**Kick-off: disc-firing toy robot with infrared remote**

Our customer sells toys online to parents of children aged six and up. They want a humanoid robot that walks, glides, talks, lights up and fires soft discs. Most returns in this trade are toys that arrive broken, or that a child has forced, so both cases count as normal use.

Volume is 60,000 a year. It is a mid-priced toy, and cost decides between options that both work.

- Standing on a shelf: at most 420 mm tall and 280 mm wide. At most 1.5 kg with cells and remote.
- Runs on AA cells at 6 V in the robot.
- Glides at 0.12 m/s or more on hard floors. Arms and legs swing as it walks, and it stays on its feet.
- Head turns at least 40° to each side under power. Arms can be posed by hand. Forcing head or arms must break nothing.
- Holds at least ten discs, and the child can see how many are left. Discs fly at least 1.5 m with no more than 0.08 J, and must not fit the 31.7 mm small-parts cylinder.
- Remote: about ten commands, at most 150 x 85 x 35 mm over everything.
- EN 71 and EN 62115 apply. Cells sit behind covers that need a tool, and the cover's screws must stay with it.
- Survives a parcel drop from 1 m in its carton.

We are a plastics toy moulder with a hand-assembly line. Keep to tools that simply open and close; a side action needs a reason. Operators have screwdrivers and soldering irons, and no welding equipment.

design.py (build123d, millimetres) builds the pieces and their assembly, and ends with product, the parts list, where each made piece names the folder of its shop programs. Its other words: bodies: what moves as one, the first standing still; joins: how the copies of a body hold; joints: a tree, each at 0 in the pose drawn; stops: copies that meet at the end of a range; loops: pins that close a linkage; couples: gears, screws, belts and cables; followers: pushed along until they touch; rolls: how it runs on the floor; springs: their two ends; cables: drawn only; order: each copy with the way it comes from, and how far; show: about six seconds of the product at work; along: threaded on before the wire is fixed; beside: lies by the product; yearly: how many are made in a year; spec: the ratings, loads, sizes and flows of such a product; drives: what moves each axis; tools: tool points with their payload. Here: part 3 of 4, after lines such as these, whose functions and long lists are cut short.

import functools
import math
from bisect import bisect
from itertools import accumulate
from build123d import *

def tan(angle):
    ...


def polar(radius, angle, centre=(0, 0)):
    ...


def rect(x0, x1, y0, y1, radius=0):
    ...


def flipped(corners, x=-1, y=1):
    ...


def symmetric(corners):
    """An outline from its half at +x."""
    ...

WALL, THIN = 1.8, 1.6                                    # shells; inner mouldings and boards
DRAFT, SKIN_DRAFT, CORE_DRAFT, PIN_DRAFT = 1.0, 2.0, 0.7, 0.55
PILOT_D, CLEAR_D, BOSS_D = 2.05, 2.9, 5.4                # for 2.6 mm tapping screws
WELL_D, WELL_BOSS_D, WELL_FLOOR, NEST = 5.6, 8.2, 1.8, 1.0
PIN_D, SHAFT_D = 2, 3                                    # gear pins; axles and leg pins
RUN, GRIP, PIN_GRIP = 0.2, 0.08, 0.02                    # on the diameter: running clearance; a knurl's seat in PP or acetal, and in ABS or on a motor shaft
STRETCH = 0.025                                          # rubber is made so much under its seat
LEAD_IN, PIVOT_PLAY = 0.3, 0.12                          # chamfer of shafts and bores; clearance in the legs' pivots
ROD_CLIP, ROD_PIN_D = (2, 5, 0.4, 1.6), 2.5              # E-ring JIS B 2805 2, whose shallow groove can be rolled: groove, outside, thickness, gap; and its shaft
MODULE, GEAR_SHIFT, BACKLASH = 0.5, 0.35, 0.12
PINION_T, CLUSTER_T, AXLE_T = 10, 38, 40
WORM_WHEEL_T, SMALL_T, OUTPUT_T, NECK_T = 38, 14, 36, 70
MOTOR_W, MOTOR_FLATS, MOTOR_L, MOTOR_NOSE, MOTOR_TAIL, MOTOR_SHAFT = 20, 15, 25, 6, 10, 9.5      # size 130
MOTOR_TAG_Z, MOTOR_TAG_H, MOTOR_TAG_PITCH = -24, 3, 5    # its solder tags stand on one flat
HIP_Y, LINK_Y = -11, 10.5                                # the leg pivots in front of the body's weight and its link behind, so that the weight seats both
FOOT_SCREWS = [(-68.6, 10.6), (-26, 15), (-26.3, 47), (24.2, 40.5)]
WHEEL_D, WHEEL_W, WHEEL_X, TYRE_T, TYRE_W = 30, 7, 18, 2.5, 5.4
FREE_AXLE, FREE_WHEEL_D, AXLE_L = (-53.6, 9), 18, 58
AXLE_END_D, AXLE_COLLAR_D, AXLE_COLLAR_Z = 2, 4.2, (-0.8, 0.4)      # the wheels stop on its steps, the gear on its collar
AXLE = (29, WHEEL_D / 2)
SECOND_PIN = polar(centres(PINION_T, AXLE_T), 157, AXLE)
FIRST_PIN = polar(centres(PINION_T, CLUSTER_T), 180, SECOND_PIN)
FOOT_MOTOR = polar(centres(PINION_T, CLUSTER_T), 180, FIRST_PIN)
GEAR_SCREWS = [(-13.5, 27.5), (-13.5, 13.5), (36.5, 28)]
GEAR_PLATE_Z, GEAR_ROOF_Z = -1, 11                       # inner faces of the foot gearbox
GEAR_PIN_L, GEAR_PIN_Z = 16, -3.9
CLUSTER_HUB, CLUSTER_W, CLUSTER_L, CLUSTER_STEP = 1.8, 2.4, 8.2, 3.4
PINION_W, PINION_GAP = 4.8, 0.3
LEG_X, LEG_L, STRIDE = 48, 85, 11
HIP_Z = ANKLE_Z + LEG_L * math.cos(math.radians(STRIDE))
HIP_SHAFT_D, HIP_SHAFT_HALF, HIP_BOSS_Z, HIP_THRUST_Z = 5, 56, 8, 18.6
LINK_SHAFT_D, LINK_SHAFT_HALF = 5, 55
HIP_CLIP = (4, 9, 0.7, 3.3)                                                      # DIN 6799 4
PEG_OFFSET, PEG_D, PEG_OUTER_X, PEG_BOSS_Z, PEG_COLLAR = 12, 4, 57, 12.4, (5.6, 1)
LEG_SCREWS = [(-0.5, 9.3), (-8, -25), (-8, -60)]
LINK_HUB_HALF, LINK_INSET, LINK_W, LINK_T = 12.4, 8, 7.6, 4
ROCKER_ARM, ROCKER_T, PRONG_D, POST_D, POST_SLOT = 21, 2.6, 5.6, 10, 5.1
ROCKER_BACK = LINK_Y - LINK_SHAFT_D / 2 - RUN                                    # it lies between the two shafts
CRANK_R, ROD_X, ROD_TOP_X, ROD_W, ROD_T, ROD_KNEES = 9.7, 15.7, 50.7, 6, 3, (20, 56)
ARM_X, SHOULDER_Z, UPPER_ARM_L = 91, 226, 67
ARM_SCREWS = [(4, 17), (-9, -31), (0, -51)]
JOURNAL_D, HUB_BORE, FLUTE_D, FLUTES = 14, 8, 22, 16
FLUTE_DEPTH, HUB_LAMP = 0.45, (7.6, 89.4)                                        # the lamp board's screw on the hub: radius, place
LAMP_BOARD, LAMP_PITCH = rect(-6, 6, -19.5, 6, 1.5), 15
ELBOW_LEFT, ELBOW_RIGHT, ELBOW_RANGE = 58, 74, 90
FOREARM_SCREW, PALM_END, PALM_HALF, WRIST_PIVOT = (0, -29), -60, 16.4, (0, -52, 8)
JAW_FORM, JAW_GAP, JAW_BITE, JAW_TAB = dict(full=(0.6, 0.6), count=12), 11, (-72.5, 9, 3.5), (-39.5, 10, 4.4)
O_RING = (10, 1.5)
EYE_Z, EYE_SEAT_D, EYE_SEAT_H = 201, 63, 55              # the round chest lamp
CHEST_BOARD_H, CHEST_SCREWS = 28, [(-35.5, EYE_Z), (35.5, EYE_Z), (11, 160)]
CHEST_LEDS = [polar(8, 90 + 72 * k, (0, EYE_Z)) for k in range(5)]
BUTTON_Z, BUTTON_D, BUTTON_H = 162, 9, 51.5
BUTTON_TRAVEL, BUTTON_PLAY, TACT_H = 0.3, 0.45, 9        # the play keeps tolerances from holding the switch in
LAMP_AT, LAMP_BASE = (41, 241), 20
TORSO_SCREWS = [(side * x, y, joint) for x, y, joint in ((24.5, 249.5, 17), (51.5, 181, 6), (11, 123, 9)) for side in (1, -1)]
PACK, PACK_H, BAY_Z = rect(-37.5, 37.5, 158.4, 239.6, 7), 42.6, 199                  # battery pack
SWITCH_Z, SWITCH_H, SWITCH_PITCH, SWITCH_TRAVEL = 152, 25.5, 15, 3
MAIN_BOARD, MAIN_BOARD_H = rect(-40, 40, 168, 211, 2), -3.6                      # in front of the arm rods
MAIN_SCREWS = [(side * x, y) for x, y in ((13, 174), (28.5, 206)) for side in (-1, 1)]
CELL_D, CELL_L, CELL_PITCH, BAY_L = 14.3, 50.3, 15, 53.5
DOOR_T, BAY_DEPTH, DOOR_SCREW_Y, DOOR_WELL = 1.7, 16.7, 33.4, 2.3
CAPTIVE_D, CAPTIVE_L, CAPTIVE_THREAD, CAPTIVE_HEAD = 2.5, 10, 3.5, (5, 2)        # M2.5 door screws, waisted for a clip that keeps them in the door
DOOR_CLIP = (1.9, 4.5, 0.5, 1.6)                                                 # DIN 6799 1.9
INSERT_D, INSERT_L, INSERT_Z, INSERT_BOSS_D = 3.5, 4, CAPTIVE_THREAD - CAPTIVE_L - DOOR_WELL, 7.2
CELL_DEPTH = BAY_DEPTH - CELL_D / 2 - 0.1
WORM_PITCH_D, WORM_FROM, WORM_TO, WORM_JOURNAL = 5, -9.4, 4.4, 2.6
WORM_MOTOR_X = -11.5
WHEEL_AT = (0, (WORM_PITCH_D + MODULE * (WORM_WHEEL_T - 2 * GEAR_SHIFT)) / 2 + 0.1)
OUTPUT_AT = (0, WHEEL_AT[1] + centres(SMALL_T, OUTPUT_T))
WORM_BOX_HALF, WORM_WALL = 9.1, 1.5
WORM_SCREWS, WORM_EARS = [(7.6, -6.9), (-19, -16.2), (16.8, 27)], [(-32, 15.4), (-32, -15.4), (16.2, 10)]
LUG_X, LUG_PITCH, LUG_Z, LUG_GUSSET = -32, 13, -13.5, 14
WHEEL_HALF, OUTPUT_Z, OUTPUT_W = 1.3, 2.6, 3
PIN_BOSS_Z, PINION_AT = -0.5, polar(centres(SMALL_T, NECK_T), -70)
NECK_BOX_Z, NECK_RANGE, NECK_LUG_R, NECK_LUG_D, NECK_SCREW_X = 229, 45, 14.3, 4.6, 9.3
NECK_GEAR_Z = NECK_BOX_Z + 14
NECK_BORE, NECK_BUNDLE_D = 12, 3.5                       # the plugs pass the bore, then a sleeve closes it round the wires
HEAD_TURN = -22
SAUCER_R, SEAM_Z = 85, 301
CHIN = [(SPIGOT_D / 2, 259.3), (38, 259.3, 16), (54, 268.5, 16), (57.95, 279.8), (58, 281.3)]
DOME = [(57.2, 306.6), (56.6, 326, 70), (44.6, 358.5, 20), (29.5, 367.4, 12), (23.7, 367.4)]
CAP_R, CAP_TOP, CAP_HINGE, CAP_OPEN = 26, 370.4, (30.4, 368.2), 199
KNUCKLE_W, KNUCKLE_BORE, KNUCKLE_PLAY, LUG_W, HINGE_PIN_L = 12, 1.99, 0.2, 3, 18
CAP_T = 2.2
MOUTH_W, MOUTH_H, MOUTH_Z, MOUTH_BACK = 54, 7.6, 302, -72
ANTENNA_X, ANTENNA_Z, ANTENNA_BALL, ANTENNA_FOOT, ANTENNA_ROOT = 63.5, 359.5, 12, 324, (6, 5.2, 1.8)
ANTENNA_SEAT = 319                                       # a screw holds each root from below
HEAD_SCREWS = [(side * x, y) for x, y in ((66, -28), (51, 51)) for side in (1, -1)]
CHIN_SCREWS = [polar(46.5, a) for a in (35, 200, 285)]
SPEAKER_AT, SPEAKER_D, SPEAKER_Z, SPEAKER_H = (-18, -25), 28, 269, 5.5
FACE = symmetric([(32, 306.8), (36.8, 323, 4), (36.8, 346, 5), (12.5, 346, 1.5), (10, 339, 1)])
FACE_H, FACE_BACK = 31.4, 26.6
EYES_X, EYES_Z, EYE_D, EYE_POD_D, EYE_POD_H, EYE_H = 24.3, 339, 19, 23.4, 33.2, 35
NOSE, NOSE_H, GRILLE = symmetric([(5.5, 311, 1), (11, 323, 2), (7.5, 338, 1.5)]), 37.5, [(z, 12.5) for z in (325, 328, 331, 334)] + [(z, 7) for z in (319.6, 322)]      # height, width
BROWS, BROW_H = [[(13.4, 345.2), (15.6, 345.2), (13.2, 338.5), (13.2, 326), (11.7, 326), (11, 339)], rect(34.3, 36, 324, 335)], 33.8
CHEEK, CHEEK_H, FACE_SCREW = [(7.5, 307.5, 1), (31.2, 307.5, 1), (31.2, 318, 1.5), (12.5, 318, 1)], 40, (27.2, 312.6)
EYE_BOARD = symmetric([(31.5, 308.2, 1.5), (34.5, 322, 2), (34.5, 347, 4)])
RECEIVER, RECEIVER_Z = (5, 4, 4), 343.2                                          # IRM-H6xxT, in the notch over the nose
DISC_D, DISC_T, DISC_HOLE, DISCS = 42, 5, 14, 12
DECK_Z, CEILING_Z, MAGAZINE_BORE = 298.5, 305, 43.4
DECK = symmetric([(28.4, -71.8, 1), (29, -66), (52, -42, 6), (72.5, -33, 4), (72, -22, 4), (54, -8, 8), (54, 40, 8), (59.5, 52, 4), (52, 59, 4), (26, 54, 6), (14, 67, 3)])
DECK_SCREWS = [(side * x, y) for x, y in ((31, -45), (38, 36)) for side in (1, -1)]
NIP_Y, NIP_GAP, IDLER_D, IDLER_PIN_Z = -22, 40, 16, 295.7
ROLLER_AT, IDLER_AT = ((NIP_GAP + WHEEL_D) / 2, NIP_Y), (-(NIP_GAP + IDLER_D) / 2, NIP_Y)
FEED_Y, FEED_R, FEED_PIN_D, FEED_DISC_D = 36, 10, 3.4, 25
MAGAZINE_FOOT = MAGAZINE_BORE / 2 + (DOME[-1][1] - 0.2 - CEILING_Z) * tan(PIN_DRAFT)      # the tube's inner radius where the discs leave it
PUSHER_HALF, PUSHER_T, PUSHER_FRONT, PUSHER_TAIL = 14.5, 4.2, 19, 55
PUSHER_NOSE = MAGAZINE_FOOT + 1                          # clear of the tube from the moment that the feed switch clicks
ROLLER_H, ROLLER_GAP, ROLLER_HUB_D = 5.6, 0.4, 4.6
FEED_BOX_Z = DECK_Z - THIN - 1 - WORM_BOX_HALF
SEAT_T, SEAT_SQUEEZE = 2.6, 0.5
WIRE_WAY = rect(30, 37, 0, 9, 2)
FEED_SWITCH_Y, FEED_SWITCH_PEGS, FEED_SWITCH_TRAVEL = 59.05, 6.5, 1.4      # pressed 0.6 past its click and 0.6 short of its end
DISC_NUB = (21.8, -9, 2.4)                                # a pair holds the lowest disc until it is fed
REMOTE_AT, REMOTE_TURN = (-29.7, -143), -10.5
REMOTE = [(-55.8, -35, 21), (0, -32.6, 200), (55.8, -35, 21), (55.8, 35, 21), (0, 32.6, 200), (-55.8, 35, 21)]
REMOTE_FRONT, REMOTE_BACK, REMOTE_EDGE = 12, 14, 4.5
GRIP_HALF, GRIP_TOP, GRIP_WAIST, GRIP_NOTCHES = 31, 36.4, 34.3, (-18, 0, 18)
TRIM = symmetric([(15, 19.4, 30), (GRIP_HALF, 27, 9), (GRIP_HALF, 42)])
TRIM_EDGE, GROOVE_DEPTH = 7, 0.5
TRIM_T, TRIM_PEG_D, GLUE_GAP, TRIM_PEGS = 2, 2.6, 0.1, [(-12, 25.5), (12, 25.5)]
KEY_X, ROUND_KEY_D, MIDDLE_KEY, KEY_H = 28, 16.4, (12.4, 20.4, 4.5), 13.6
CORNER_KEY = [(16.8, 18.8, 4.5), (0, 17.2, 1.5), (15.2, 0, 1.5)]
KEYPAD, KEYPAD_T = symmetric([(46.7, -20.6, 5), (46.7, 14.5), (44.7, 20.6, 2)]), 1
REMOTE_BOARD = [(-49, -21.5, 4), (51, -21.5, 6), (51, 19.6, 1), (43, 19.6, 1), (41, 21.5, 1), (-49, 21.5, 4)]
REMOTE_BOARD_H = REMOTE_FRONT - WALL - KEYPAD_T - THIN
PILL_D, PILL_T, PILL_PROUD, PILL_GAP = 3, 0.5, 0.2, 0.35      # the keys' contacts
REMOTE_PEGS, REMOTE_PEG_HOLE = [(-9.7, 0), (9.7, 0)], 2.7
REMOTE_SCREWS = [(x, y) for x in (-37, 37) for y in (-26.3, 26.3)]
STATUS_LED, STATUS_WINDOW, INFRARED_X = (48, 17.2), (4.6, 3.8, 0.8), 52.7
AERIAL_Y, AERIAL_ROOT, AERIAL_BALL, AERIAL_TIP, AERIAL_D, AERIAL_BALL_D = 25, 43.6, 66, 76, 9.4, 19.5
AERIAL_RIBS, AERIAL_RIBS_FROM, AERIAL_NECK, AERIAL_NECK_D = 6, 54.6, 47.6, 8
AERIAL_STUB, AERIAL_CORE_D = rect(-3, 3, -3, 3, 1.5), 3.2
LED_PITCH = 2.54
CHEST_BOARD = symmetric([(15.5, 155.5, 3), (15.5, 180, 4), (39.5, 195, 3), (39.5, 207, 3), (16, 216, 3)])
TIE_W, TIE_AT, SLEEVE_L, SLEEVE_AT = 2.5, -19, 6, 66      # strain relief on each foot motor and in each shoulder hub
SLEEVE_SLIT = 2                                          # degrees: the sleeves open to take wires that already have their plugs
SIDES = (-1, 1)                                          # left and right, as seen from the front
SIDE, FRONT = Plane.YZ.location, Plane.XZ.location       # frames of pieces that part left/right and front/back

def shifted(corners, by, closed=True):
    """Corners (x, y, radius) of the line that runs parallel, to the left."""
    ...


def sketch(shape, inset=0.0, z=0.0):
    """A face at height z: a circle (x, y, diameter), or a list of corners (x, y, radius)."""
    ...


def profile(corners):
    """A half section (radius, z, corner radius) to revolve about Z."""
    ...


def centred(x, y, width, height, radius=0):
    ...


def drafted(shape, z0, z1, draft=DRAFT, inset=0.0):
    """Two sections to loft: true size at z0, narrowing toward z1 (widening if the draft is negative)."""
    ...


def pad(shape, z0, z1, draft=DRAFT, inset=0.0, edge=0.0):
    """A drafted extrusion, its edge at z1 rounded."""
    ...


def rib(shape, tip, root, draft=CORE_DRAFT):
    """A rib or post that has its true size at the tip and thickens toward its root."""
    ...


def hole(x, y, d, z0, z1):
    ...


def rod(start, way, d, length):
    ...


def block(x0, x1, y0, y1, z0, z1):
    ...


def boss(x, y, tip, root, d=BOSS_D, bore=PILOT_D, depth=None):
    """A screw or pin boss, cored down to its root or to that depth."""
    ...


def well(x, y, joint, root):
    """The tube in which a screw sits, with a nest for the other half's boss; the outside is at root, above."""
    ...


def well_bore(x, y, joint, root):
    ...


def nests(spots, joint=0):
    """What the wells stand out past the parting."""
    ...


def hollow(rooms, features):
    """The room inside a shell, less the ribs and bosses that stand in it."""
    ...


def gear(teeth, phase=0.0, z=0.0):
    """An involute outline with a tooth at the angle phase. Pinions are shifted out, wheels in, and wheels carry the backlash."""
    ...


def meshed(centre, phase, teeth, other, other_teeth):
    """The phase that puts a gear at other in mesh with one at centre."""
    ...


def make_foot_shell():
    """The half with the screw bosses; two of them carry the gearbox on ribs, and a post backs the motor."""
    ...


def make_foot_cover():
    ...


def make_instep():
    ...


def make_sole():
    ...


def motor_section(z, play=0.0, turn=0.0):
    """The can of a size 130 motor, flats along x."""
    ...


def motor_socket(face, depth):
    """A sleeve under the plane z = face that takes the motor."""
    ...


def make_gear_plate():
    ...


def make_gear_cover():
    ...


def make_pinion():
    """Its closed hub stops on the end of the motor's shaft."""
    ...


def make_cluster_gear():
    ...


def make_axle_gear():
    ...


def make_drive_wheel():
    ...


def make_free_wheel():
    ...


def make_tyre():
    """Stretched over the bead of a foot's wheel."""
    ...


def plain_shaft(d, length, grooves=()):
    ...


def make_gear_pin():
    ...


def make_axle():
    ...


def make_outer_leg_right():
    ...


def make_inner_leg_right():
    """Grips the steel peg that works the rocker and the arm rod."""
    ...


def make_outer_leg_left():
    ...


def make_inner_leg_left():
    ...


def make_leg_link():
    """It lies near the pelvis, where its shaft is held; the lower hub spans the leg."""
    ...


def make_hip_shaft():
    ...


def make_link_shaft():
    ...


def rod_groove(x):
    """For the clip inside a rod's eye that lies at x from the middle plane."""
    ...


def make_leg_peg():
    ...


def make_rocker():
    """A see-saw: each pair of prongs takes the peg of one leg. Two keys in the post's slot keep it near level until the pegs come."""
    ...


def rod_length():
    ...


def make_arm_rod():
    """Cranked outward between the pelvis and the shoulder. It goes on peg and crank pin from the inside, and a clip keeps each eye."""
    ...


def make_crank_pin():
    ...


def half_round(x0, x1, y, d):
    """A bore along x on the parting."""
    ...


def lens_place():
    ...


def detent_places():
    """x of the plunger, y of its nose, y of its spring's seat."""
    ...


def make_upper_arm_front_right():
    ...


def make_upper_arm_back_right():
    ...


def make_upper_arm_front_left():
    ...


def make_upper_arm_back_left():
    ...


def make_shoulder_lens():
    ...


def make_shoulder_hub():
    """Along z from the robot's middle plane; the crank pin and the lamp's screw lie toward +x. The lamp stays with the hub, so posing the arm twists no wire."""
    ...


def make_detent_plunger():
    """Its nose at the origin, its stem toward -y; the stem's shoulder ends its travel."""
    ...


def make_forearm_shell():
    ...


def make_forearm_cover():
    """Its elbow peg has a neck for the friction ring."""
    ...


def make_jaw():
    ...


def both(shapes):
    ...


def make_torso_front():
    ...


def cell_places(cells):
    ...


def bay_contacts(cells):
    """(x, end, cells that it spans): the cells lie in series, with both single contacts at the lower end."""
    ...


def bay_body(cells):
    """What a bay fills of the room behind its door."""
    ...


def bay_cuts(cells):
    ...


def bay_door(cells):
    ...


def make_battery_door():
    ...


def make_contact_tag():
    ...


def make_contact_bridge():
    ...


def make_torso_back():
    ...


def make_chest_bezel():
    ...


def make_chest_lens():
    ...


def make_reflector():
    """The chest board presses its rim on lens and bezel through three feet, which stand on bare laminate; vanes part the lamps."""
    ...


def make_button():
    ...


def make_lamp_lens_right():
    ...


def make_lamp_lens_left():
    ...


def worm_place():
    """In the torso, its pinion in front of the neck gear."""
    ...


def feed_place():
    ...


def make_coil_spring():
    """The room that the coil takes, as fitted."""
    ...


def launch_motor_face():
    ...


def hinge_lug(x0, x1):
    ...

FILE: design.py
def make_dome():
    """The open cap lies back on its slope."""
    (r, base), (y, z) = DOME[0], CAP_HINGE
    inner, gap = shifted(DOME, THIN, False), KNUCKLE_W / 2 + KNUCKLE_PLAY
    with BuildPart() as dome:
        revolve(profile([(r + 1.6, base), (r + 1.6, base + THIN), (r - 0.05, base + THIN), *DOME[1:], (0, DOME[-1][1]), (0, base)]), Axis.Z)
        add([hinge_lug(gap, gap + LUG_W), hinge_lug(-gap - LUG_W, -gap)])
        revolve(profile([(inner[0][0], base), *inner[1:], (0, inner[-1][1]), (0, base)]), Axis.Z, mode=Mode.SUBTRACT)
        add([hole(0, 0, 2 * DOME[-1][0], 360, 370), block(-gap, gap, y - 3, y + 3.6, z - 8, z + 3), rod((-HINGE_PIN_L / 2 - 1, y, z), (1, 0, 0), PIN_D + 0.1, HINGE_PIN_L + 2)], mode=Mode.SUBTRACT)
        add(pad(centred(0, r, 4.4, 8), base - 1, base + THIN + 1), mode=Mode.SUBTRACT)
    return dome.part


def make_cap():
    seat, (y, z) = DOME[-1][1] + 0.02, CAP_HINGE
    knuckle = [(CAP_R - 1.2, seat), (y - 2.2, seat), (y - 2.1, z - 2.2, 1), (y + 2.1, z - 2.2, 1), (y + 2.2, seat), (y + 2.15, CAP_TOP - 0.1, 2), (CAP_R - 1.2, CAP_TOP - 0.1)]
    with BuildPart() as cap:
        revolve(profile([(CAP_R, seat), (CAP_R - 0.1, CAP_TOP, 0.8), (0, CAP_TOP), (0, CAP_TOP - CAP_T), (CAP_R - 1.8, CAP_TOP - CAP_T), (CAP_R - 1.7, seat)]), Axis.Z)
        add([Plane.YZ * pad(knuckle, -KNUCKLE_W / 2, KNUCKLE_W / 2, 0), pad(rect(-3, 3, -CAP_R - 2.4, 1.2 - CAP_R, 1), seat, CAP_TOP - 1.2)])
        add(rod((-HINGE_PIN_L / 2, y, z), (1, 0, 0), KNUCKLE_BORE, HINGE_PIN_L), mode=Mode.SUBTRACT)
    return cap.part


def make_hinge_pin():
    return plain_shaft(PIN_D, HINGE_PIN_L)


def antenna_pilot():
    root = ANTENNA_SEAT - ANTENNA_FOOT
    return pad((0, 0, PILOT_D), root, root + 7.2, PIN_DRAFT)


def make_antenna():
    """The ball is cored from behind."""
    r, rise = ANTENNA_BALL / 2, ANTENNA_Z - ANTENNA_FOOT
    with BuildPart() as antenna:
        revolve(profile([(0, 0), (2.5, 0), (1.7, rise - 2), (0, rise - 2)]), Axis.Z)
        add([Solid.make_sphere(r, Plane((0, 0, rise), x_dir=(1, 0, 0))), pad(centred(0, 0, *ANTENNA_ROOT), 0, ANTENNA_SEAT - ANTENNA_FOOT, CORE_DRAFT)])
        add([Plane.XZ * pad(centred(x, rise, 2.8, 6.6, 1.2), -r, 2.6, SKIN_DRAFT) for x in (2.1, -2.1)] + [antenna_pilot()], mode=Mode.SUBTRACT)
    return antenna.part


def make_mouth():
    """z runs forward from the neck axis; the front follows the saucer's rim."""
    back = -MOUTH_BACK
    with BuildPart() as mouth:
        loft(drafted(centred(0, 0, MOUTH_W + 3, MOUTH_H + 3, 1.9), back, 90, PIN_DRAFT), ruled=True)
        add(rod((0, -10, 0), (0, 1, 0), 2 * SAUCER_R + 1, 20), mode=Mode.INTERSECT)
        add(pad(centred(0, 0, MOUTH_W + 11, MOUTH_H + 2.4, 1), back, back + THIN))
        loft(drafted(centred(0, 0, MOUTH_W, MOUTH_H, 0.8), back - 1, 90, -PIN_DRAFT), ruled=True, mode=Mode.SUBTRACT)
    return mouth.part


def make_face():
    def body(inset):
        parts = [(FACE, FACE_H), (NOSE, NOSE_H), (CHEEK, CHEEK_H), (flipped(CHEEK), CHEEK_H), ((EYES_X, EYES_Z, EYE_POD_D), EYE_POD_H), ((-EYES_X, EYES_Z, EYE_POD_D), EYE_POD_H)]
        return [pad(shape, FACE_BACK - inset, top - inset, SKIN_DRAFT + 0.2 * k, inset * (0.7 if k > 3 else 1), 0 if inset else 0.6) for k, (shape, top) in enumerate(parts)]
    x, y = FACE_SCREW
    with BuildPart() as face:
        add(body(0) + [pad(shape, FACE_H - 0.5, BROW_H, 5) for shape in both(BROWS)])
        add(hollow(body(1.4), [boss(side * x, y, FACE_BACK, CHEEK_H) for side in (1, -1)]), mode=Mode.SUBTRACT)
        add([hole(side * EYES_X, EYES_Z, EYE_D + 0.2, 28, 40) for side in (1, -1)] + [pad(centred(0, z, width, 1.2, 0.4), NOSE_H - 0.7, NOSE_H + 1, -10) for z, width in GRILLE], mode=Mode.SUBTRACT)
    return face.part


def make_eye():
    """A lit ring round a sunk pupil; the eye board holds its shoulder against the face."""
    r, shoulder = EYE_D / 2, EYE_POD_H - 1.45
    with BuildPart() as eye:
        revolve(profile([(r + 0.9, FACE_BACK), (r + 0.8, shoulder), (r, shoulder), (r - 0.05, EYE_H - 1), (7.8, EYE_H - 1), (7.4, EYE_H, 0.5), (3.9, EYE_H, 0.5), (3.4, EYE_H - 1), (0, EYE_H - 1),
                         (0, EYE_H - 2.3), (r - 1.1, EYE_H - 2.3), (r - 0.9, FACE_BACK)]), Axis.Z)
    return eye.part


# ---- Launcher
def feed_ears():
    return [(x, y + FEED_Y - OUTPUT_AT[1]) for x, y in WORM_EARS]

def make_deck():
    """A funnel on top of the guides leads each disc down from the tube."""
    under, seat = DECK_Z - THIN, DISC_D / 2 + 0.7
    guides = both([rect(seat, seat + WALL, -10.4, 7), [(seat, 7), (seat + WALL, 7), (PUSHER_HALF + 2.2, 19), (PUSHER_HALF + 0.3, 18)], rect(PUSHER_HALF + 0.3, PUSHER_HALF + 1.6, 18, PUSHER_TAIL - 3), rect(seat + 0.5, seat + WALL, -70, -38)])
    with BuildPart() as deck:
        loft(drafted(DECK, DECK_Z, under), ruled=True)
        add([rib(shape, CEILING_Z - 0.2, DECK_Z) for shape in guides] + [rib((side * DISC_NUB[0], *DISC_NUB[1:]), DECK_Z + PUSHER_T, DECK_Z) for side in SIDES])
        add(Solid.make_cone(seat - 0.2, MAGAZINE_FOOT + 0.3, 3, Plane((0, 0, CEILING_Z - 3))), mode=Mode.SUBTRACT)
        add([boss(x, y, FEED_BOX_Z + THIN, under) for x, y in feed_ears()] + [rib((*IDLER_AT, 5), under - 3, under), rib((*IDLER_AT, 5), DECK_Z + 0.3, DECK_Z)])
        add([rib((side * FEED_SWITCH_PEGS / 2, FEED_SWITCH_Y + 1.5, 1.95), DECK_Z + 4, DECK_Z) for side in (1, -1)])
        add([Pos(*ROLLER_AT) * Rot(0, 0, launch_motor_turn()) * motor_socket(under, 12), boss(*SPEAKER_AT, SPEAKER_Z + SPEAKER_H + 0.1, under, 6, 3.6)])
        add([hole(0, FEED_Y, FEED_DISC_D + 0.8, 290, 300), hole(*ROLLER_AT, MOTOR_NOSE + 0.1, under, 300), hole(*IDLER_AT, PIN_D + 0.06, IDLER_PIN_Z, 300)], mode=Mode.SUBTRACT)
        add([hole(x, y, CLEAR_D, 290, 300) for x, y in HEAD_SCREWS + DECK_SCREWS], mode=Mode.SUBTRACT)
        add(pad(WIRE_WAY, 290, 300, 0), mode=Mode.SUBTRACT)
    return deck.part


def launch_motor_turn():
    """Its flats face the neck axis."""
    return math.degrees(math.atan2(ROLLER_AT[1], ROLLER_AT[0])) + 90


def make_magazine():
    """The tube for the discs, on the plate that roofs the launcher and carries face and dome."""
    plate_top, tube_top, r, (x, z) = CEILING_Z + THIN, DOME[-1][1] - 0.2, MAGAZINE_BORE / 2, FACE_SCREW
    board = FACE_BACK - THIN
    with BuildPart() as magazine:
        revolve(profile([(MAGAZINE_FOOT, CEILING_Z), (DOME[0][0] + 1.6, CEILING_Z), (DOME[0][0] + 1.6, plate_top), (MAGAZINE_FOOT + THIN, plate_top), (r + THIN, tube_top), (r + 0.6, tube_top), (r, tube_top - 1)]), Axis.Z)
        add([pad(rect(-10, 10, 50, 65, 2), CEILING_Z, plate_top), pad(rect(-26, 26, -70, -50, 2), CEILING_Z, plate_top), pad(centred(0, DOME[0][0] + 0.2, 4, 2.6), plate_top, plate_top + THIN)])
        add([rib((u, v, BOSS_D), DECK_Z, CEILING_Z) for u, v in DECK_SCREWS] + [pad((u, v, BOSS_D), plate_top, plate_top + 1) for u, v in DECK_SCREWS if math.hypot(u, v) < 52.5])
        add([rib(shape, DECK_Z + PUSHER_T + 0.3, CEILING_Z) for shape in both([rect(9, 10.2, 24, 52)])] + [rib(centred(0, FEED_SWITCH_Y, 8, 3), DECK_Z + 5.9, CEILING_Z)])
        add([pad(centred(side * x, THIN / 2 - board, 8, THIN + 0.1), plate_top, z + 3, PIN_DRAFT) for side in (1, -1)])
        add([Plane.XZ * pad(centred(side * x, z + 3 - CLEAR_D / 2, CLEAR_D, 6, 1.4), board - 3, board + 1, 0) for side in (1, -1)], mode=Mode.SUBTRACT)
        add([pad((u, v, PILOT_D), DECK_Z, plate_top + 2, PIN_DRAFT) for u, v in DECK_SCREWS] + [hole(*ROLLER_AT, ROLLER_HUB_D + 1.4, 300, plate_top), hole(*IDLER_AT, PIN_D + 0.1, 300, CEILING_Z + 0.9), pad(WIRE_WAY, 300, 310, 0)], mode=Mode.SUBTRACT)
    return magazine.part


def roller_section(radius, seat, height):
    return [(seat, LEAD_IN), (seat + LEAD_IN, 0), (2.6, 0), (2.7, height - THIN), (radius - 1.5, height - THIN), (radius - 1.4, 0), (radius, 0), (radius - 0.06, height)]


def make_roller():
    """Its closed hub stops on the end of the motor's shaft."""
    seat, depth, hub_r = (PIN_D - PIN_GRIP) / 2, launch_motor_face() + MOTOR_SHAFT - DECK_Z - ROLLER_GAP, ROLLER_HUB_D / 2
    with BuildPart() as roller:
        revolve(profile(roller_section(WHEEL_D / 2 - TYRE_T, seat, ROLLER_H) + [(hub_r, ROLLER_H), (hub_r - 0.1, depth + 1.2), (0, depth + 1.2), (0, depth), (seat, depth)]), Axis.Z)
    return roller.part


def make_idler():
    seat, height = PIN_D / 2 + 0.06, ROLLER_H + 0.3
    with BuildPart() as idler:
        revolve(profile(roller_section(IDLER_D / 2, seat, height) + [(seat, height)]), Axis.Z)
    return idler.part


def make_motor_seat():
    """A soft cup between the launch motor's end and the chin."""
    bore = MOTOR_TAIL / 2 * (1 - STRETCH)
    with BuildPart() as seat:
        revolve(profile([(2, -SEAT_T), (6.1, -SEAT_T), (6.2, 1.8), (bore, 1.8), (bore, 0), (2, 0)]), Axis.Z)
    return seat.part


def make_crank_wheel():
    top = DECK_Z - FEED_BOX_Z - 0.2
    with BuildPart() as crank:
        extrude(gear(OUTPUT_T, z=OUTPUT_Z), top - 2 - OUTPUT_Z, dir=(0, 0, 1))
        add([pad((0, 0, FEED_DISC_D), top - 2, top), pad((0, FEED_R, FEED_PIN_D), top, top + PUSHER_T - 0.2, edge=0.4)])
        add(pad((0, 0, 12.6), OUTPUT_Z - 0.1, top - 2), mode=Mode.SUBTRACT)
        add(rib((0, 0, 4.8), PIN_BOSS_Z + 0.1, top - 2))
        add(pad((0, 0, PIN_D + 0.1), PIN_BOSS_Z, top, -PIN_DRAFT), mode=Mode.SUBTRACT)
    return crank.part


def make_pusher():
    """Drawn back, its hollow nose behind the tube's bore, so that the next disc falls past it; the crank pin runs in its cross slot."""
    nose, slot_y = PUSHER_NOSE, FEED_Y + FEED_R
    with BuildPart() as pusher:
        loft(drafted(rect(-PUSHER_HALF, PUSHER_HALF, PUSHER_FRONT, PUSHER_TAIL, 0.6), 0, PUSHER_T), ruled=True)
        add([pad((0, 0, 2 * nose), -1, 6, -DRAFT), pad(centred(0, slot_y, 2 * FEED_R + FEED_PIN_D + 0.8, FEED_PIN_D + 0.3, 1.7), -1, 6, DRAFT)], mode=Mode.SUBTRACT)
        add([pad(rect(1.6 - PUSHER_HALF, PUSHER_HALF - 1.6, a, b, 0.8), -1, PUSHER_T - 1.5) for a, b in ((nose + 1.6, slot_y - 3.6), (slot_y + 3.6, PUSHER_TAIL - 1.6))], mode=Mode.SUBTRACT)
    return pusher.part


def make_disc():
    with BuildPart() as disc:
        with BuildSketch():
            Circle(DISC_D / 2)
            Circle(DISC_HOLE / 2, mode=Mode.SUBTRACT)
        extrude(amount=DISC_T)
    return disc.part


# ---- Remote
def keys():
    """(outline, where its contact lies) for the eleven keys."""
    found = [(centred(0, 0, *MIDDLE_KEY), (0, 0))]
    for x in (KEY_X, -KEY_X):
        found.append(((x, 0, ROUND_KEY_D), (x, 0)))
        found += [([(x + sx * u, sy * v, r) for u, v, r in CORNER_KEY], (x + sx * 10.8, sy * 12.2)) for sx in (1, -1) for sy in (1, -1)]
    return found


def remote_body(depth, inset=0.0):
    return pad(REMOTE, -inset * (inset > 0), depth - inset, SKIN_DRAFT, inset - inset * (inset > 0) * tan(SKIN_DRAFT), REMOTE_EDGE - inset)


def remote_openings():
    """For the aerial's stub and neck, and the infrared lamp."""
    return [Pos(0, AERIAL_Y) * (Plane.YZ * pad(AERIAL_STUB, AERIAL_ROOT + 1.3, AERIAL_NECK, 0, -RUN / 2)), half_round(AERIAL_NECK - 0.2, 62, AERIAL_Y, AERIAL_NECK_D + RUN), half_round(INFRARED_X + 0.5, 60, 0, 5.2)]


def grip(depth, inset=0.0):
    """The raised band on a long edge."""
    return pad(symmetric([(GRIP_HALF, 10), (GRIP_HALF, GRIP_TOP), (0, GRIP_WAIST)]), -inset, depth - inset, SKIN_DRAFT, inset)


def bolster(depth, inset):
    band = grip(depth, inset)
    return band.fillet(TRIM_EDGE - inset, band.faces().sort_by(Axis.Z)[-1].edges().filter_by(lambda e: e.center().Y > GRIP_WAIST - 1))


def grip_notches(depth):
    return [pad(centred(x, GRIP_WAIST + abs(x) * (GRIP_TOP - GRIP_WAIST) / GRIP_HALF + 1.5, 2.4 if x else 4.4, 4), -1, depth + 1, -SKIN_DRAFT) for x in GRIP_NOTCHES]


def aerial_collar(depth):
    return rib(rect(AERIAL_ROOT + 1.5, AERIAL_ROOT + 3.3, AERIAL_Y - 4.4, AERIAL_Y + 8), 0, depth)


def make_remote_front():
    face = REMOTE_FRONT - WALL
    inside = [boss(x, y, 0, REMOTE_FRONT) for x, y in REMOTE_SCREWS] + [rib((x, y, 2.4), face - 4, REMOTE_FRONT) for x, y in REMOTE_PEGS] + [aerial_collar(REMOTE_FRONT)]
    inside += [rib((x, side * y, 5.4), face - 2.4, REMOTE_FRONT) for x, y in TRIM_PEGS for side in (1, -1)]
    with BuildPart() as front:
        add(remote_body(REMOTE_FRONT))
        add(hollow([remote_body(REMOTE_FRONT, WALL)], inside), mode=Mode.SUBTRACT)
        add([pad(shape, face - 0.5, REMOTE_FRONT + 1, DRAFT, -0.3) for shape, _ in keys()] + [hole(*STATUS_LED, 3.2, 8, 14), pad(centred(*STATUS_LED, *STATUS_WINDOW), REMOTE_FRONT - 0.6, REMOTE_FRONT + 1, -SKIN_DRAFT)], mode=Mode.SUBTRACT)
        add([hole(x, side * y, TRIM_PEG_D + GLUE_GAP, 5, 14) for x, y in TRIM_PEGS for side in (1, -1)] + remote_openings(), mode=Mode.SUBTRACT)
    return front.part


def remote_bay():
    return Pos(0, 0, REMOTE_BACK) * Rot(0, 0, 90)


def make_remote_back():
    """Built outside up, then mirrored behind the seam; posts press the board against the keypad."""
    bands = [Rot(0, 0, turn) * grip(REMOTE_BACK - REMOTE_EDGE).cut(*grip_notches(REMOTE_BACK)) for turn in (0, 180)]
    lamp_stop = rib(rect(INFRARED_X - 1.5, INFRARED_X - 0.1, -0.7, 0.7), 0, REMOTE_BACK)
    posts = [(x, y) for x in (-24, 0, 24) for y in (-19.6, 19.6)] + [(-44, 0), (42, 0)]
    with BuildPart() as back:
        add(remote_body(REMOTE_BACK))
        add(bands)
        add(hollow([remote_body(REMOTE_BACK, WALL)], [well(x, y, 0, REMOTE_BACK) for x, y in REMOTE_SCREWS] + [aerial_collar(REMOTE_BACK), lamp_stop]), mode=Mode.SUBTRACT)
        add(nests(REMOTE_SCREWS) + [rib((x, y, 2.6), -REMOTE_BOARD_H, REMOTE_BACK - 1) for x, y in posts] + [(remote_bay() * solid).cut(block(-60, 60, -40, 40, REMOTE_BACK - 0.5, 20)) for solid in bay_body(2)])
        add([cut for x, y in REMOTE_SCREWS for cut in well_bore(x, y, 0, REMOTE_BACK)] + remote_openings(), mode=Mode.SUBTRACT)
        add([remote_bay() * cut for cut in bay_cuts(2)], mode=Mode.SUBTRACT)
        mirror(about=Plane.XY, mode=Mode.REPLACE)
    return back.part


def make_remote_door():
    return bay_door(2)


def make_remote_trim():
    """A rounded bolster on the long edge, with three grooves round it."""
    top = REMOTE_FRONT + TRIM_T
    with BuildPart() as trim:
        add(bolster(top, 0))
        add(pad(TRIM, -1, top + 0.01, DRAFT, 0.3, 1.6), mode=Mode.INTERSECT)
        add([pad(centred(x, 34, 2.4 if x else 4.4, 18), -1, top + 1, -SKIN_DRAFT).cut(bolster(top, GROOVE_DEPTH)) for x in GRIP_NOTCHES], mode=Mode.SUBTRACT)
        add(Pos(0, 0.05, 0.02) * pad(REMOTE, -1, REMOTE_FRONT, SKIN_DRAFT, -tan(SKIN_DRAFT), REMOTE_EDGE), mode=Mode.SUBTRACT)
        add([hole(x, y, TRIM_PEG_D, REMOTE_FRONT - 4, REMOTE_FRONT + 0.5) for x, y in TRIM_PEGS])
    return trim.part


def pills():
    return [Pos(x, y, REMOTE_BOARD_H + THIN + PILL_GAP) for _, (x, y) in keys()]


def make_key_pill():
    return Solid.make_cylinder(PILL_D / 2, PILL_T)


def make_keypad():
    """Each hollow key stands on a thin skirt; its post is moulded onto a carbon pill that hangs just above the board."""
    top = REMOTE_FRONT - WALL
    base = top - KEYPAD_T
    with BuildPart() as keypad:
        loft(drafted(KEYPAD, base, top), ruled=True)
        add([pad(shape, top, KEY_H, SKIN_DRAFT, edge=0.8) for shape, _ in keys()])
        for shape, (x, y) in keys():
            add(hollow([pad(shape, base - 0.1, top - 0.5, DRAFT, -1.1), pad(shape, base, KEY_H - 1.4, SKIN_DRAFT, 1.2)], [rib((x, y, PILL_D + 1), base + PILL_GAP + PILL_PROUD, KEY_H)]), mode=Mode.SUBTRACT)
        add([hole(x, y, 2.6, base - 1, top + 1) for x, y in REMOTE_PEGS] + [place * make_key_pill() for place in pills()], mode=Mode.SUBTRACT)
    return keypad.part


def aerial_core():
    return pad((0, 0, AERIAL_CORE_D), AERIAL_ROOT, AERIAL_BALL - 1, PIN_DRAFT, edge=1)


def make_aerial():
    """A mock aerial along z: flange, square stub, a stout neck through the case, ribbed stem and knob. The stem is a tube, the knob is cored from behind."""
    r, neck, stub, ball = AERIAL_D / 2, AERIAL_NECK_D / 2, AERIAL_CORE_D / 2 + 1, AERIAL_BALL_D / 2
    pitch = (AERIAL_BALL - 0.2 - AERIAL_RIBS_FROM) / AERIAL_RIBS
    ribs = [p for k in range(AERIAL_RIBS) for p in ((neck, AERIAL_RIBS_FROM + pitch * k, 0.3), (r + 0.2, AERIAL_RIBS_FROM + pitch * (k + 0.5), 0.5))]
    with BuildPart() as aerial:
        revolve(profile([(0, AERIAL_ROOT), (r - 0.4, AERIAL_ROOT), (r - 0.4, AERIAL_ROOT + 1.3), (stub, AERIAL_ROOT + 1.3), (stub, AERIAL_NECK), (neck, AERIAL_NECK), *ribs,
                         (neck, AERIAL_BALL - 0.2), (ball, AERIAL_BALL, 2), (ball, AERIAL_TIP, 7.8), (0, AERIAL_TIP)]), Axis.Z)
        extrude(sketch(AERIAL_STUB, z=AERIAL_ROOT + 1.3), AERIAL_NECK - AERIAL_ROOT - 1.3, dir=(0, 0, 1))
        add([Plane.XZ * pad(centred(x, AERIAL_BALL + 4.6, 5.2, 5.6, 2), -ball, 5.4, SKIN_DRAFT) for x in (3.4, -3.4)] + [aerial_core()], mode=Mode.SUBTRACT)
    return aerial.part


# ---- Boards, bare
def bare_board(outline, holes, leads=()):
    with BuildPart() as board:
        extrude(sketch(outline), THIN, dir=(0, 0, 1))
        add([hole(x, y, d, -1, 3) for x, y, d in holes] + [hole(x + side * LED_PITCH / 2, y, 0.9, -1, 3) for x, y in leads for side in (1, -1)], mode=Mode.SUBTRACT)
    return board.part


def make_main_board():
    return bare_board(MAIN_BOARD, [(x, y, CLEAR_D) for x, y in MAIN_SCREWS])


def make_chest_board():
    return bare_board(CHEST_BOARD, [(x, y, CLEAR_D) for x, y in CHEST_SCREWS], CHEST_LEDS)


def make_lamp_board():
    return bare_board(LAMP_BOARD, [(0, -LAMP_PITCH, CLEAR_D)], [(0, 0)])


def make_eye_board():
    return bare_board(EYE_BOARD, [(side * FACE_SCREW[0], FACE_SCREW[1], CLEAR_D) for side in SIDES], [(side * EYES_X, EYES_Z) for side in SIDES])


def make_remote_board():
    return bare_board(REMOTE_BOARD, [(x, y, REMOTE_PEG_HOLE) for x, y in REMOTE_PEGS], [STATUS_LED])


# ---- Bought parts
def tapping_screw(d, length):
    head, high = 0.945 * d, 0.83 * d
    with BuildPart() as screw:
        revolve(profile([(0, -length), (0.1 * d, -length), (d / 2, 0.8 * d - length), (d / 2, 0), (head, 0), (head, 0.48 * d), (0.64 * d, high), (0, high)]), Axis.Z)
        add([block(-a, a, -b, b, high - 1.2, high + 1) for a, b in ((0.5 * d, 0.3), (0.3, 0.5 * d))], mode=Mode.SUBTRACT)
    return screw.part


def make_motor():
    """With its two tags and the capacitor between them."""
    flat = MOTOR_FLATS / 2
    with BuildPart() as motor:
        extrude(motor_section(-MOTOR_L), MOTOR_L, dir=(0, 0, 1))
        add([hole(0, 0, MOTOR_NOSE, 0, 1.6), hole(0, 0, MOTOR_TAIL, -MOTOR_L - 2, -MOTOR_L)])
        add([block(x - 0.8, x + 0.8, flat, flat + MOTOR_TAG_H, MOTOR_TAG_Z - 0.15, MOTOR_TAG_Z + 0.15) for x in (MOTOR_TAG_PITCH / 2, -MOTOR_TAG_PITCH / 2)])
        add(block(-1.9, 1.9, flat + 0.3, flat + MOTOR_TAG_H - 0.6, MOTOR_TAG_Z - 0.9, MOTOR_TAG_Z + 0.9))
        add(hole(0, 0, PIN_D + 0.04, -MOTOR_L - 1.55, 2), mode=Mode.SUBTRACT)
    return motor.part


def make_motor_shaft():
    with BuildPart() as shaft:
        add(hole(0, 0, PIN_D, -MOTOR_L - 1.5, MOTOR_SHAFT))
    return shaft.part


def led(d, height):
    with BuildPart() as lamp:
        revolve(profile([(0, 0), (d / 2 + 0.4, 0), (d / 2 + 0.4, 1), (d / 2, 1), (d / 2, height, d / 2 - 0.15), (0, height)]), Axis.Z)
        add([block(x - 0.25, x + 0.25, -0.25, 0.25, -4, 0) for x in (LED_PITCH / 2, -LED_PITCH / 2)])
    return lamp.part


def make_speaker():
    r = SPEAKER_D / 2
    with BuildPart() as speaker:
        revolve(profile([(0, 1.6), (r - 1.5, 0.4), (r - 1.5, 0), (r, 0), (r, 2.4), (8, 3.2), (8, SPEAKER_H), (0, SPEAKER_H)]), Axis.Z)
    return speaker.part


def make_power_switch():
    """Slide switch, its plate on z = 0 and its knob toward +z."""
    with BuildPart() as switch:
        add([block(-9.8, 9.8, -2.9, 2.9, -0.5, 0), block(-5.2, 5.2, -2.9, 2.9, -5.5, -0.5)] + [block(x - 0.4, x + 0.4, -0.2, 0.2, -8.5, -5.5) for x in (-3, 0, 3)])
        add([hole(side * SWITCH_PITCH / 2, 0, 2.3, -1, 1) for side in SIDES], mode=Mode.SUBTRACT)
        add([block(-1.5 - SWITCH_TRAVEL / 2, 1.5 + SWITCH_TRAVEL / 2, -1.55, 1.55, -1, 1), block(-2.5 - SWITCH_TRAVEL / 2, 2.5 + SWITCH_TRAVEL / 2, -2.05, 2.05, -3.05, -0.95)], mode=Mode.SUBTRACT)
    return switch.part


def make_power_knob():
    with BuildPart() as knob:
        add([block(-2.5, 2.5, -2, 2, -3, -1), block(-1.5, 1.5, -1.5, 1.5, -1, 11.5)])
    return knob.part


def make_start_switch():
    with BuildPart() as switch:
        add(block(-3, 3, -3, 3, 0, 3.5))
        add([hole(0, 0, 3.56, 2, 4), hole(0, 0, 4.66, 2 - BUTTON_TRAVEL, 3)], mode=Mode.SUBTRACT)
    return switch.part


def make_start_plunger():
    with BuildPart() as plunger:
        add([hole(0, 0, 4.6, 2, 3), hole(0, 0, 3.5, 3, TACT_H)])
    return plunger.part


def make_feed_switch():
    """Subminiature switch on its side, plunger toward -y."""
    with BuildPart() as switch:
        add([block(-6.4, 6.4, -3.25, 3.25, 0, 5.8)] + [block(x - 0.45, x + 0.45, 3.25, 6, 2.7, 3.1) for x in (-5.08, 0, 5.08)])
        add([hole(side * FEED_SWITCH_PEGS / 2, 1.5, 2.05, -1, 7) for side in SIDES] + [block(-0.65, 0.65, -4, -2, 1.4, 4.4), block(-1.25, 1.25, -2.6, 0.4, 1.4, 4.4)], mode=Mode.SUBTRACT)
    return switch.part


def make_feed_plunger():
    """As the pusher holds it in."""
    with BuildPart() as plunger:
        add([block(-0.6, 0.6, PUSHER_TAIL - FEED_SWITCH_Y, -1, 1.45, 4.35), block(-1.2, 1.2, FEED_SWITCH_TRAVEL - 2.6, FEED_SWITCH_TRAVEL - 1.6, 1.45, 4.35)])
    return plunger.part


def make_cell():
    r = CELL_D / 2
    with BuildPart() as cell:
        revolve(profile([(0, 0), (r, 0, 0.5), (r, CELL_L - 1.2, 0.5), (2.55, CELL_L - 1.2), (2.55, CELL_L), (0, CELL_L)]), Axis.Z)
    return cell.part


def e_clip(groove, outside, thickness, gap):
    with BuildPart() as clip:
        add(hole(0, 0, outside, 0, thickness))
        add([hole(0, 0, groove, -1, 1), block(0, outside, -gap / 2, gap / 2, -1, 1)], mode=Mode.SUBTRACT)
    return clip.part


def make_clip():
    return e_clip(*HIP_CLIP)


def make_rod_clip():
    return e_clip(*ROD_CLIP)


def make_door_clip():
    return e_clip(*DOOR_CLIP)


def make_door_screw():
    r, waist, (head_d, high), thread = CAPTIVE_D / 2, DOOR_CLIP[0] / 2, CAPTIVE_HEAD, CAPTIVE_THREAD - CAPTIVE_L
    with BuildPart() as screw:
        revolve(profile([(0, -CAPTIVE_L), (r - LEAD_IN, -CAPTIVE_L), (r, LEAD_IN - CAPTIVE_L), (r, thread), (waist, thread), (waist, 0), (head_d / 2, 0), (head_d / 2, high, 0.9), (0, high)]), Axis.Z)
        add([block(-a, a, -b, b, high - 1.2, high + 1) for a, b in ((r, 0.3), (0.3, r))], mode=Mode.SUBTRACT)
    return screw.part


def make_insert():
    with BuildPart() as insert:
        revolve(profile(rect(CAPTIVE_D / 2, INSERT_D / 2, -INSERT_L, 0)), Axis.Z)
    return insert.part


def make_infrared_receiver():
    """It lies flat on the eye board and looks straight out of it."""
    length, width, height = RECEIVER
    with BuildPart() as receiver:
        add(block(-length / 2, length / 2, -width / 2, width / 2, 0, height - 2))
        add(pad((0, 0, width - 0.4), height - 2, height, 0, edge=1.6))
    return receiver.part


def make_cable_tie():
    """Drawn tight round a motor and its two wires."""
    flat = MOTOR_FLATS / 2
    with BuildPart() as tie:
        extrude(motor_section(0, 1), TIE_W, dir=(0, 0, 1))
        add([block(-2.2, 2.2, flat, flat + 1.9, 0, TIE_W), block(-2.3, 2.3, -flat - 3.8, -flat - 0.2, -1, TIE_W + 1)])
        extrude(motor_section(0), TIE_W, dir=(0, 0, 1), mode=Mode.SUBTRACT)
        add(block(-1.1, 1.1, flat - 1, flat + 0.95, -1, TIE_W + 1), mode=Mode.SUBTRACT)
    return tie.part


def make_neck_sleeve():
    """Slit, and laid round the head's twelve wires, so that they twist below it and not at their solder joints."""
    with BuildPart() as sleeve:
        revolve(profile(rect(NECK_BUNDLE_D / 2, NECK_BORE / 2 * (1 + 2 * STRETCH), 0, SLEEVE_L)), Axis.Z, 360 - SLEEVE_SLIT)
    return sleeve.part


def make_cable_sleeve():
    with BuildPart() as sleeve:
        revolve(profile(rect(0.75, HUB_BORE / 2 * (1 + 2 * STRETCH), 0, SLEEVE_L)), Axis.Z, 360 - SLEEVE_SLIT)
    return sleeve.part


def make_friction_ring():
    with BuildPart() as ring:
        Torus((O_RING[0] + O_RING[1]) / 2, O_RING[1] / 2)
    return ring.part


# ---- Places
FLIP = Rot(0, 180, 0)
HEAD = Rot(0, 0, HEAD_TURN)
BAY = Plane((0, PACK_H, BAY_Z), (-1, 0, 0), (0, 1, 0)).location
HAND_SET = Pos(*REMOTE_AT, GRIP_TOP) * Rot(0, 0, REMOTE_TURN) * FRONT
REMOTE_BAY = HAND_SET * Pos(0, 0, -REMOTE_BACK) * Rot(0, 0, 90) * FLIP
SWITCH = Plane((0, SWITCH_H, SWITCH_Z), (-1, 0, 0), (0, 1, 0)).location
WORM_BOXES = (worm_place(), HEAD * feed_place())
BAYS = ((BAY, 4), (REMOTE_BAY, 2))


def pivot(side, y):
    """On one of the hip's two shafts, turned with the stride."""
    return Pos(side * LEG_X, y, HIP_Z) * SIDE * Rot(0, 0, -side * STRIDE)


def leg(side):
    return pivot(side, HIP_Y) * Pos(-HIP_Y, 0)


def on_floor(side):
    return Pos(side * LEG_X, -side * LEG_L * math.sin(math.radians(STRIDE)), 0)


def foot(side):
    return on_floor(side) * SIDE


def peg(side):
    return Vector(side * ROD_X, *polar(PEG_OFFSET, -side * STRIDE, (HIP_Y, HIP_Z)))


def swing(side):
    """The angle that the rod gives the shoulder's crank."""
    y, z = peg(side).Y, peg(side).Z - SHOULDER_Z
    reach = math.hypot(y, z)
    return math.degrees(math.atan2(z, y) + math.acos((reach ** 2 + CRANK_R ** 2 - rod_length() ** 2) / (2 * reach * CRANK_R)))


def crank(side, x=ROD_TOP_X):
    return Vector(side * x, *polar(CRANK_R, swing(side), (0, SHOULDER_Z)))


def hub(side):
    return Plane((0, 0, SHOULDER_Z), (0, *polar(1, swing(side))), (side, 0, 0)).location


def arm_rod(side):
    up = (crank(side, ROD_X) - peg(side)).normalized()
    return Plane(peg(side), up.cross(Vector(side, 0, 0)), (side, 0, 0)).location


def rod_clips(side):
    """Behind the lower eye, pushed on from above, and behind the upper one, from the front."""
    return [Plane((side * (rod_groove(x)[0] + 0.025), pin.Y, pin.Z), mouth, (side, 0, 0)).location for x, pin, mouth in ((ROD_X, peg(side), (0, 1, -2)), (ROD_TOP_X, crank(side), (0, 1, 0)))]


def door_screws(z):
    return [bay * Pos(0, side * DOOR_SCREW_Y, z) for bay, _ in BAYS for side in SIDES]


def shoulder(side):
    return Pos(side * ARM_X, 0, SHOULDER_Z) * Rot(swing(side), 0, 0)


def outward(side):
    """The upper arm's frame, x outward on either side."""
    return shoulder(side) * FRONT * Rot(0, 90 - 90 * side, 0)


def elbow_angle(side):
    return ELBOW_RIGHT if side > 0 else ELBOW_LEFT


def forearm(side):
    return shoulder(side) * Pos(0, 0, -UPPER_ARM_L) * Rot(-elbow_angle(side), 0, 0) * SIDE


def detent(side):
    x, nose, _ = detent_places()
    return outward(side) * Pos(x, nose) * Rot(0, 90, 0)


def detent_spring(side):
    """From its seat in the arm toward the plunger."""
    x, _, seat = detent_places()
    return outward(side) * Pos(x, seat) * Rot(-90, 0, 0)


def lamps():
    """The top faces of the four lamp boards, at their lamps: chest, then shoulders."""
    return [FRONT * Pos(side * LAMP_AT[0], LAMP_AT[1], LAMP_BASE) for side in SIDES] + [hub(side) * Pos(HUB_LAMP[0] - LAMP_PITCH, 0, HUB_LAMP[1] + THIN) * Rot(0, 0, 90) for side in SIDES]


def foot_phases():
    second = meshed(AXLE, 0, AXLE_T, SECOND_PIN, PINION_T)
    first = meshed(SECOND_PIN, second, CLUSTER_T, FIRST_PIN, PINION_T)
    return second, first, meshed(FIRST_PIN, first, CLUSTER_T, FOOT_MOTOR, PINION_T)


def clusters(side):
    second, first, _ = foot_phases()
    return [foot(side) * Pos(*pin, GEAR_PLATE_Z + 0.2 + up) * Rot(0, 0, phase) for pin, up, phase in ((FIRST_PIN, 0, first), (SECOND_PIN, CLUSTER_STEP, second))]


def worm_phases(box):
    """Output wheel, worm wheel and worm, in the neck's box (0) or the feeder's (1)."""
    output = 0 if box else meshed((PINION_AT[1], OUTPUT_AT[1] - PINION_AT[0]), HEAD_TURN, NECK_T, OUTPUT_AT, SMALL_T)
    wheel = meshed(OUTPUT_AT, output, OUTPUT_T, WHEEL_AT, SMALL_T)
    tooth = math.radians(wheel + 90) * MODULE * WORM_WHEEL_T / 2
    return output, wheel, -360 * (tooth - WORM_FROM) / (math.pi * MODULE)


def gear_pins():
    """Two in each foot, one in the neck's box, two in the feeder's."""
    return ([foot(side) * Pos(*pin, GEAR_PIN_Z) for side in SIDES for pin in (FIRST_PIN, SECOND_PIN)]
            + [WORM_BOXES[box] * Pos(*pin, WORM_WALL - WORM_BOX_HALF - 0.4) for box, pin in ((0, WHEEL_AT), (1, WHEEL_AT), (1, OUTPUT_AT))])


def along_worm(box, x):
    return WORM_BOXES[box] * Plane((x, 0, 0), (0, 1, 0), (1, 0, 0)).location


def motors():
    """Left foot, right foot, neck, feeder, launcher."""
    return ([foot(side) * Pos(*FOOT_MOTOR, GEAR_PLATE_Z - THIN) for side in SIDES] + [along_worm(box, WORM_MOTOR_X) * Rot(0, 0, 180) for box in (0, 1)]
            + [HEAD * Pos(*ROLLER_AT, launch_motor_face()) * Rot(0, 0, launch_motor_turn())])


def wheels(at, inset=0.0):
    return [foot(side) * Pos(*at, z + inset) for side in SIDES for z in (-WHEEL_X - WHEEL_W, WHEEL_X)]


def cells():
    return [bay * Pos(x, 0, -CELL_DEPTH) * Rot(90 - 180 * (k % 2), 0, 0) * Pos(0, 0, -CELL_L / 2) for bay, count in BAYS for k, x in enumerate(cell_places(count))]


def contacts(spanning):
    return [bay * Plane((x, end * BAY_L / 2, -CELL_DEPTH), (end, 0, 0), (0, -end, 0)).location for bay, count in BAYS for x, end, span in bay_contacts(count) if span == spanning]


def at(frame, spots, z, up=False):
    """Screws whose heads bear at z; up: they point along +z."""
    return [frame * Pos(x, y, z) * Rot(0, 180 * up, 0) for x, y in spots]

SCREWS = {
    **{f"{name} {part}": places for name, side in zip(("left", "right"), SIDES) for part, places in {
        "foot": at(foot(side), FOOT_SCREWS, WELL_FLOOR),
        "gearbox": at(foot(side), GEAR_SCREWS, GEAR_ROOF_Z + THIN),
        "leg": at(leg(side), LEG_SCREWS, side * WELL_FLOOR, side < 0),
        "arm": at(shoulder(side) * FRONT, flipped(ARM_SCREWS, side), -WELL_FLOOR, True),
        "lamp": at(hub(side), [(HUB_LAMP[0], 0)], HUB_LAMP[1] + THIN),
        "forearm": at(forearm(side), [FOREARM_SCREW], WELL_FLOOR) + at(forearm(side), [(0, 0)], WELL_FLOOR + 0.1 - O_RING[1] / 2)}.items()},
    "torso": [FRONT * Pos(x, y, joint - WELL_FLOOR) * FLIP for x, y, joint in TORSO_SCREWS],
    "main board": at(FRONT, MAIN_SCREWS, -MAIN_BOARD_H),
    "chest": at(FRONT, CHEST_SCREWS, CHEST_BOARD_H - THIN, True),
    "neck box": at(WORM_BOXES[0], WORM_SCREWS, -WELL_FLOOR, True),
    "neck lug": [WORM_BOXES[0] * Pos(LUG_X + THIN / 2, side * LUG_PITCH / 2, LUG_Z) * Rot(0, 90, 0) for side in SIDES],
    "feed box": at(WORM_BOXES[1], WORM_SCREWS, -WELL_FLOOR, True),
    "feed ears": at(WORM_BOXES[1], WORM_EARS, 0, True),
    "deck": at(HEAD, DECK_SCREWS, DECK_Z - THIN, True),
    "chin": at(HEAD, CHIN_SCREWS, CHIN[-1][1] + WALL),
    "neck gear": at(HEAD, [(side * NECK_SCREW_X, 0) for side in SIDES], NECK_GEAR_Z, True),
    "antennae": at(HEAD, [(side * ANTENNA_X, 0) for side in SIDES], ANTENNA_SEAT - WELL_FLOOR, True),
    "remote": at(HAND_SET, REMOTE_SCREWS, -WELL_FLOOR, True)}
LONG_SCREWS = {
    "lamps": [lamp * Pos(0, -LAMP_PITCH, -THIN) * FLIP for lamp in lamps()[:2]],
    "saucer": at(HEAD, HEAD_SCREWS, DECK_Z - THIN - WELL_FLOOR, True),
    "face": at(HEAD * FRONT, [(side * FACE_SCREW[0], FACE_SCREW[1]) for side in SIDES], FACE_BACK - 2 * THIN, True)}


def each(piece, places):
    return [place * piece for place in places]


if __name__ == "__main__":
    feet, rocker_angle = [foot(side) for side in SIDES], math.degrees(math.atan2(peg(1).Z - HIP_Z, ROCKER_ARM))
    clutch = WORM_BOXES[0] * Pos(*OUTPUT_AT) * Rot(0, 0, worm_phases(0)[0])
    assembly = Compound(children=[
        *each(make_foot_shell(), feet),  # Foot shell
        *each(make_foot_cover(), feet),  # Foot cover
        *each(make_instep(), [on_floor(side) * Rot(0, 0, 90) for side in SIDES]),  # Instep
        *each(make_sole(), [on_floor(side) * Rot(0, 0, 90) for side in SIDES]),  # Sole
        *each(make_gear_plate(), feet),  # Gear plate
        *each(make_gear_cover(), feet),  # Gear cover
        *each(make_pinion(), [f * Pos(*FOOT_MOTOR, GEAR_PLATE_Z + PINION_GAP) * Rot(0, 0, foot_phases()[2]) for f in feet]),  # Pinion
        *each(make_cluster_gear(), clusters(-1) + clusters(1)),  # Cluster gear
        *each(make_axle_gear(), [f * Pos(*AXLE, AXLE_COLLAR_Z[1]) for f in feet]),  # Axle gear
        *each(make_axle(), [f * Pos(*spot) for f in feet for spot in (AXLE, FREE_AXLE)]),  # Axle
        *each(make_drive_wheel(), wheels(AXLE)),  # Drive wheel
        *each(make_free_wheel(), wheels(FREE_AXLE)),  # Free wheel
        *each(make_tyre(), wheels(AXLE, (WHEEL_W - TYRE_W) / 2)),  # Tyre
        *each(make_gear_pin(), gear_pins()),  # Gear pin
        leg(-1) * make_inner_leg_left(),  # Inner leg left-1
        leg(-1) * make_outer_leg_left(),  # Outer leg left-1
        leg(1) * make_inner_leg_right(),  # Inner leg right-1
        leg(1) * make_outer_leg_right(),  # Outer leg right-1
        *each(make_leg_link(), [pivot(side, LINK_Y) * Rot(0, 90 - 90 * side, 0) * Pos(0, 0, -LINK_INSET) for side in SIDES]),  # Leg link
        *each(make_leg_peg(), [Plane((0, peg(side).Y, peg(side).Z), z_dir=(side, 0, 0)).location for side in SIDES]),  # Leg peg
        Pos(-HIP_SHAFT_HALF, HIP_Y, HIP_Z) * SIDE * make_hip_shaft(),  # Hip shaft-1
        Pos(-LINK_SHAFT_HALF, LINK_Y, HIP_Z) * SIDE * make_link_shaft(),  # Link shaft-1
        Pos(0, ROCKER_BACK, HIP_Z) * FRONT * Rot(0, 0, rocker_angle) * make_rocker(),  # Rocker-1
        *each(make_arm_rod(), [arm_rod(side) for side in SIDES]),  # Arm rod
        *each(make_crank_pin(), [hub(side) * Pos(CRANK_R, 0) for side in SIDES]),  # Crank pin
        *each(make_shoulder_hub(), [hub(side) for side in SIDES]),  # Shoulder hub
        *each(make_detent_plunger(), [detent(side) for side in SIDES]),  # Detent plunger
        *each(make_coil_spring(), [detent_spring(side) for side in SIDES] + [clutch * Pos(0, 0, PIN_BOSS_Z)]),  # Coil spring
        shoulder(-1) * FRONT * make_upper_arm_front_left(),  # Upper arm front left-1
        shoulder(-1) * FRONT * make_upper_arm_back_left(),  # Upper arm back left-1
        shoulder(1) * FRONT * make_upper_arm_front_right(),  # Upper arm front right-1
        shoulder(1) * FRONT * make_upper_arm_back_right(),  # Upper arm back right-1
        *each(make_shoulder_lens(), [outward(side) * lens_place() for side in SIDES]),  # Shoulder lens
        *each(make_forearm_shell(), [forearm(side) for side in SIDES]),  # Forearm shell
        *each(make_forearm_cover(), [forearm(side) for side in SIDES]),  # Forearm cover
        *each(make_jaw(), [forearm(side) * Rot(0, turn, 0) * Pos(0, 0, JAW_GAP / 2) for side in SIDES for turn in (90, -90)]),  # Jaw
        FRONT * make_torso_front(),  # Torso front-1
        FRONT * make_torso_back(),  # Torso back-1
        FRONT * Pos(0, EYE_Z) * make_chest_bezel(),  # Chest bezel-1
        FRONT * Pos(0, EYE_Z) * make_chest_lens(),  # Chest lens-1
        FRONT * Pos(0, EYE_Z) * make_reflector(),  # Reflector-1
        FRONT * Pos(0, BUTTON_Z) * make_button(),  # Button-1
        FRONT * make_lamp_lens_left(),  # Lamp lens left-1
        FRONT * make_lamp_lens_right(),  # Lamp lens right-1
        BAY * make_battery_door(),  # Battery door-1
        *each(make_contact_tag(), contacts(1)),  # Contact tag
        *each(make_contact_bridge(), contacts(2)),  # Contact bridge
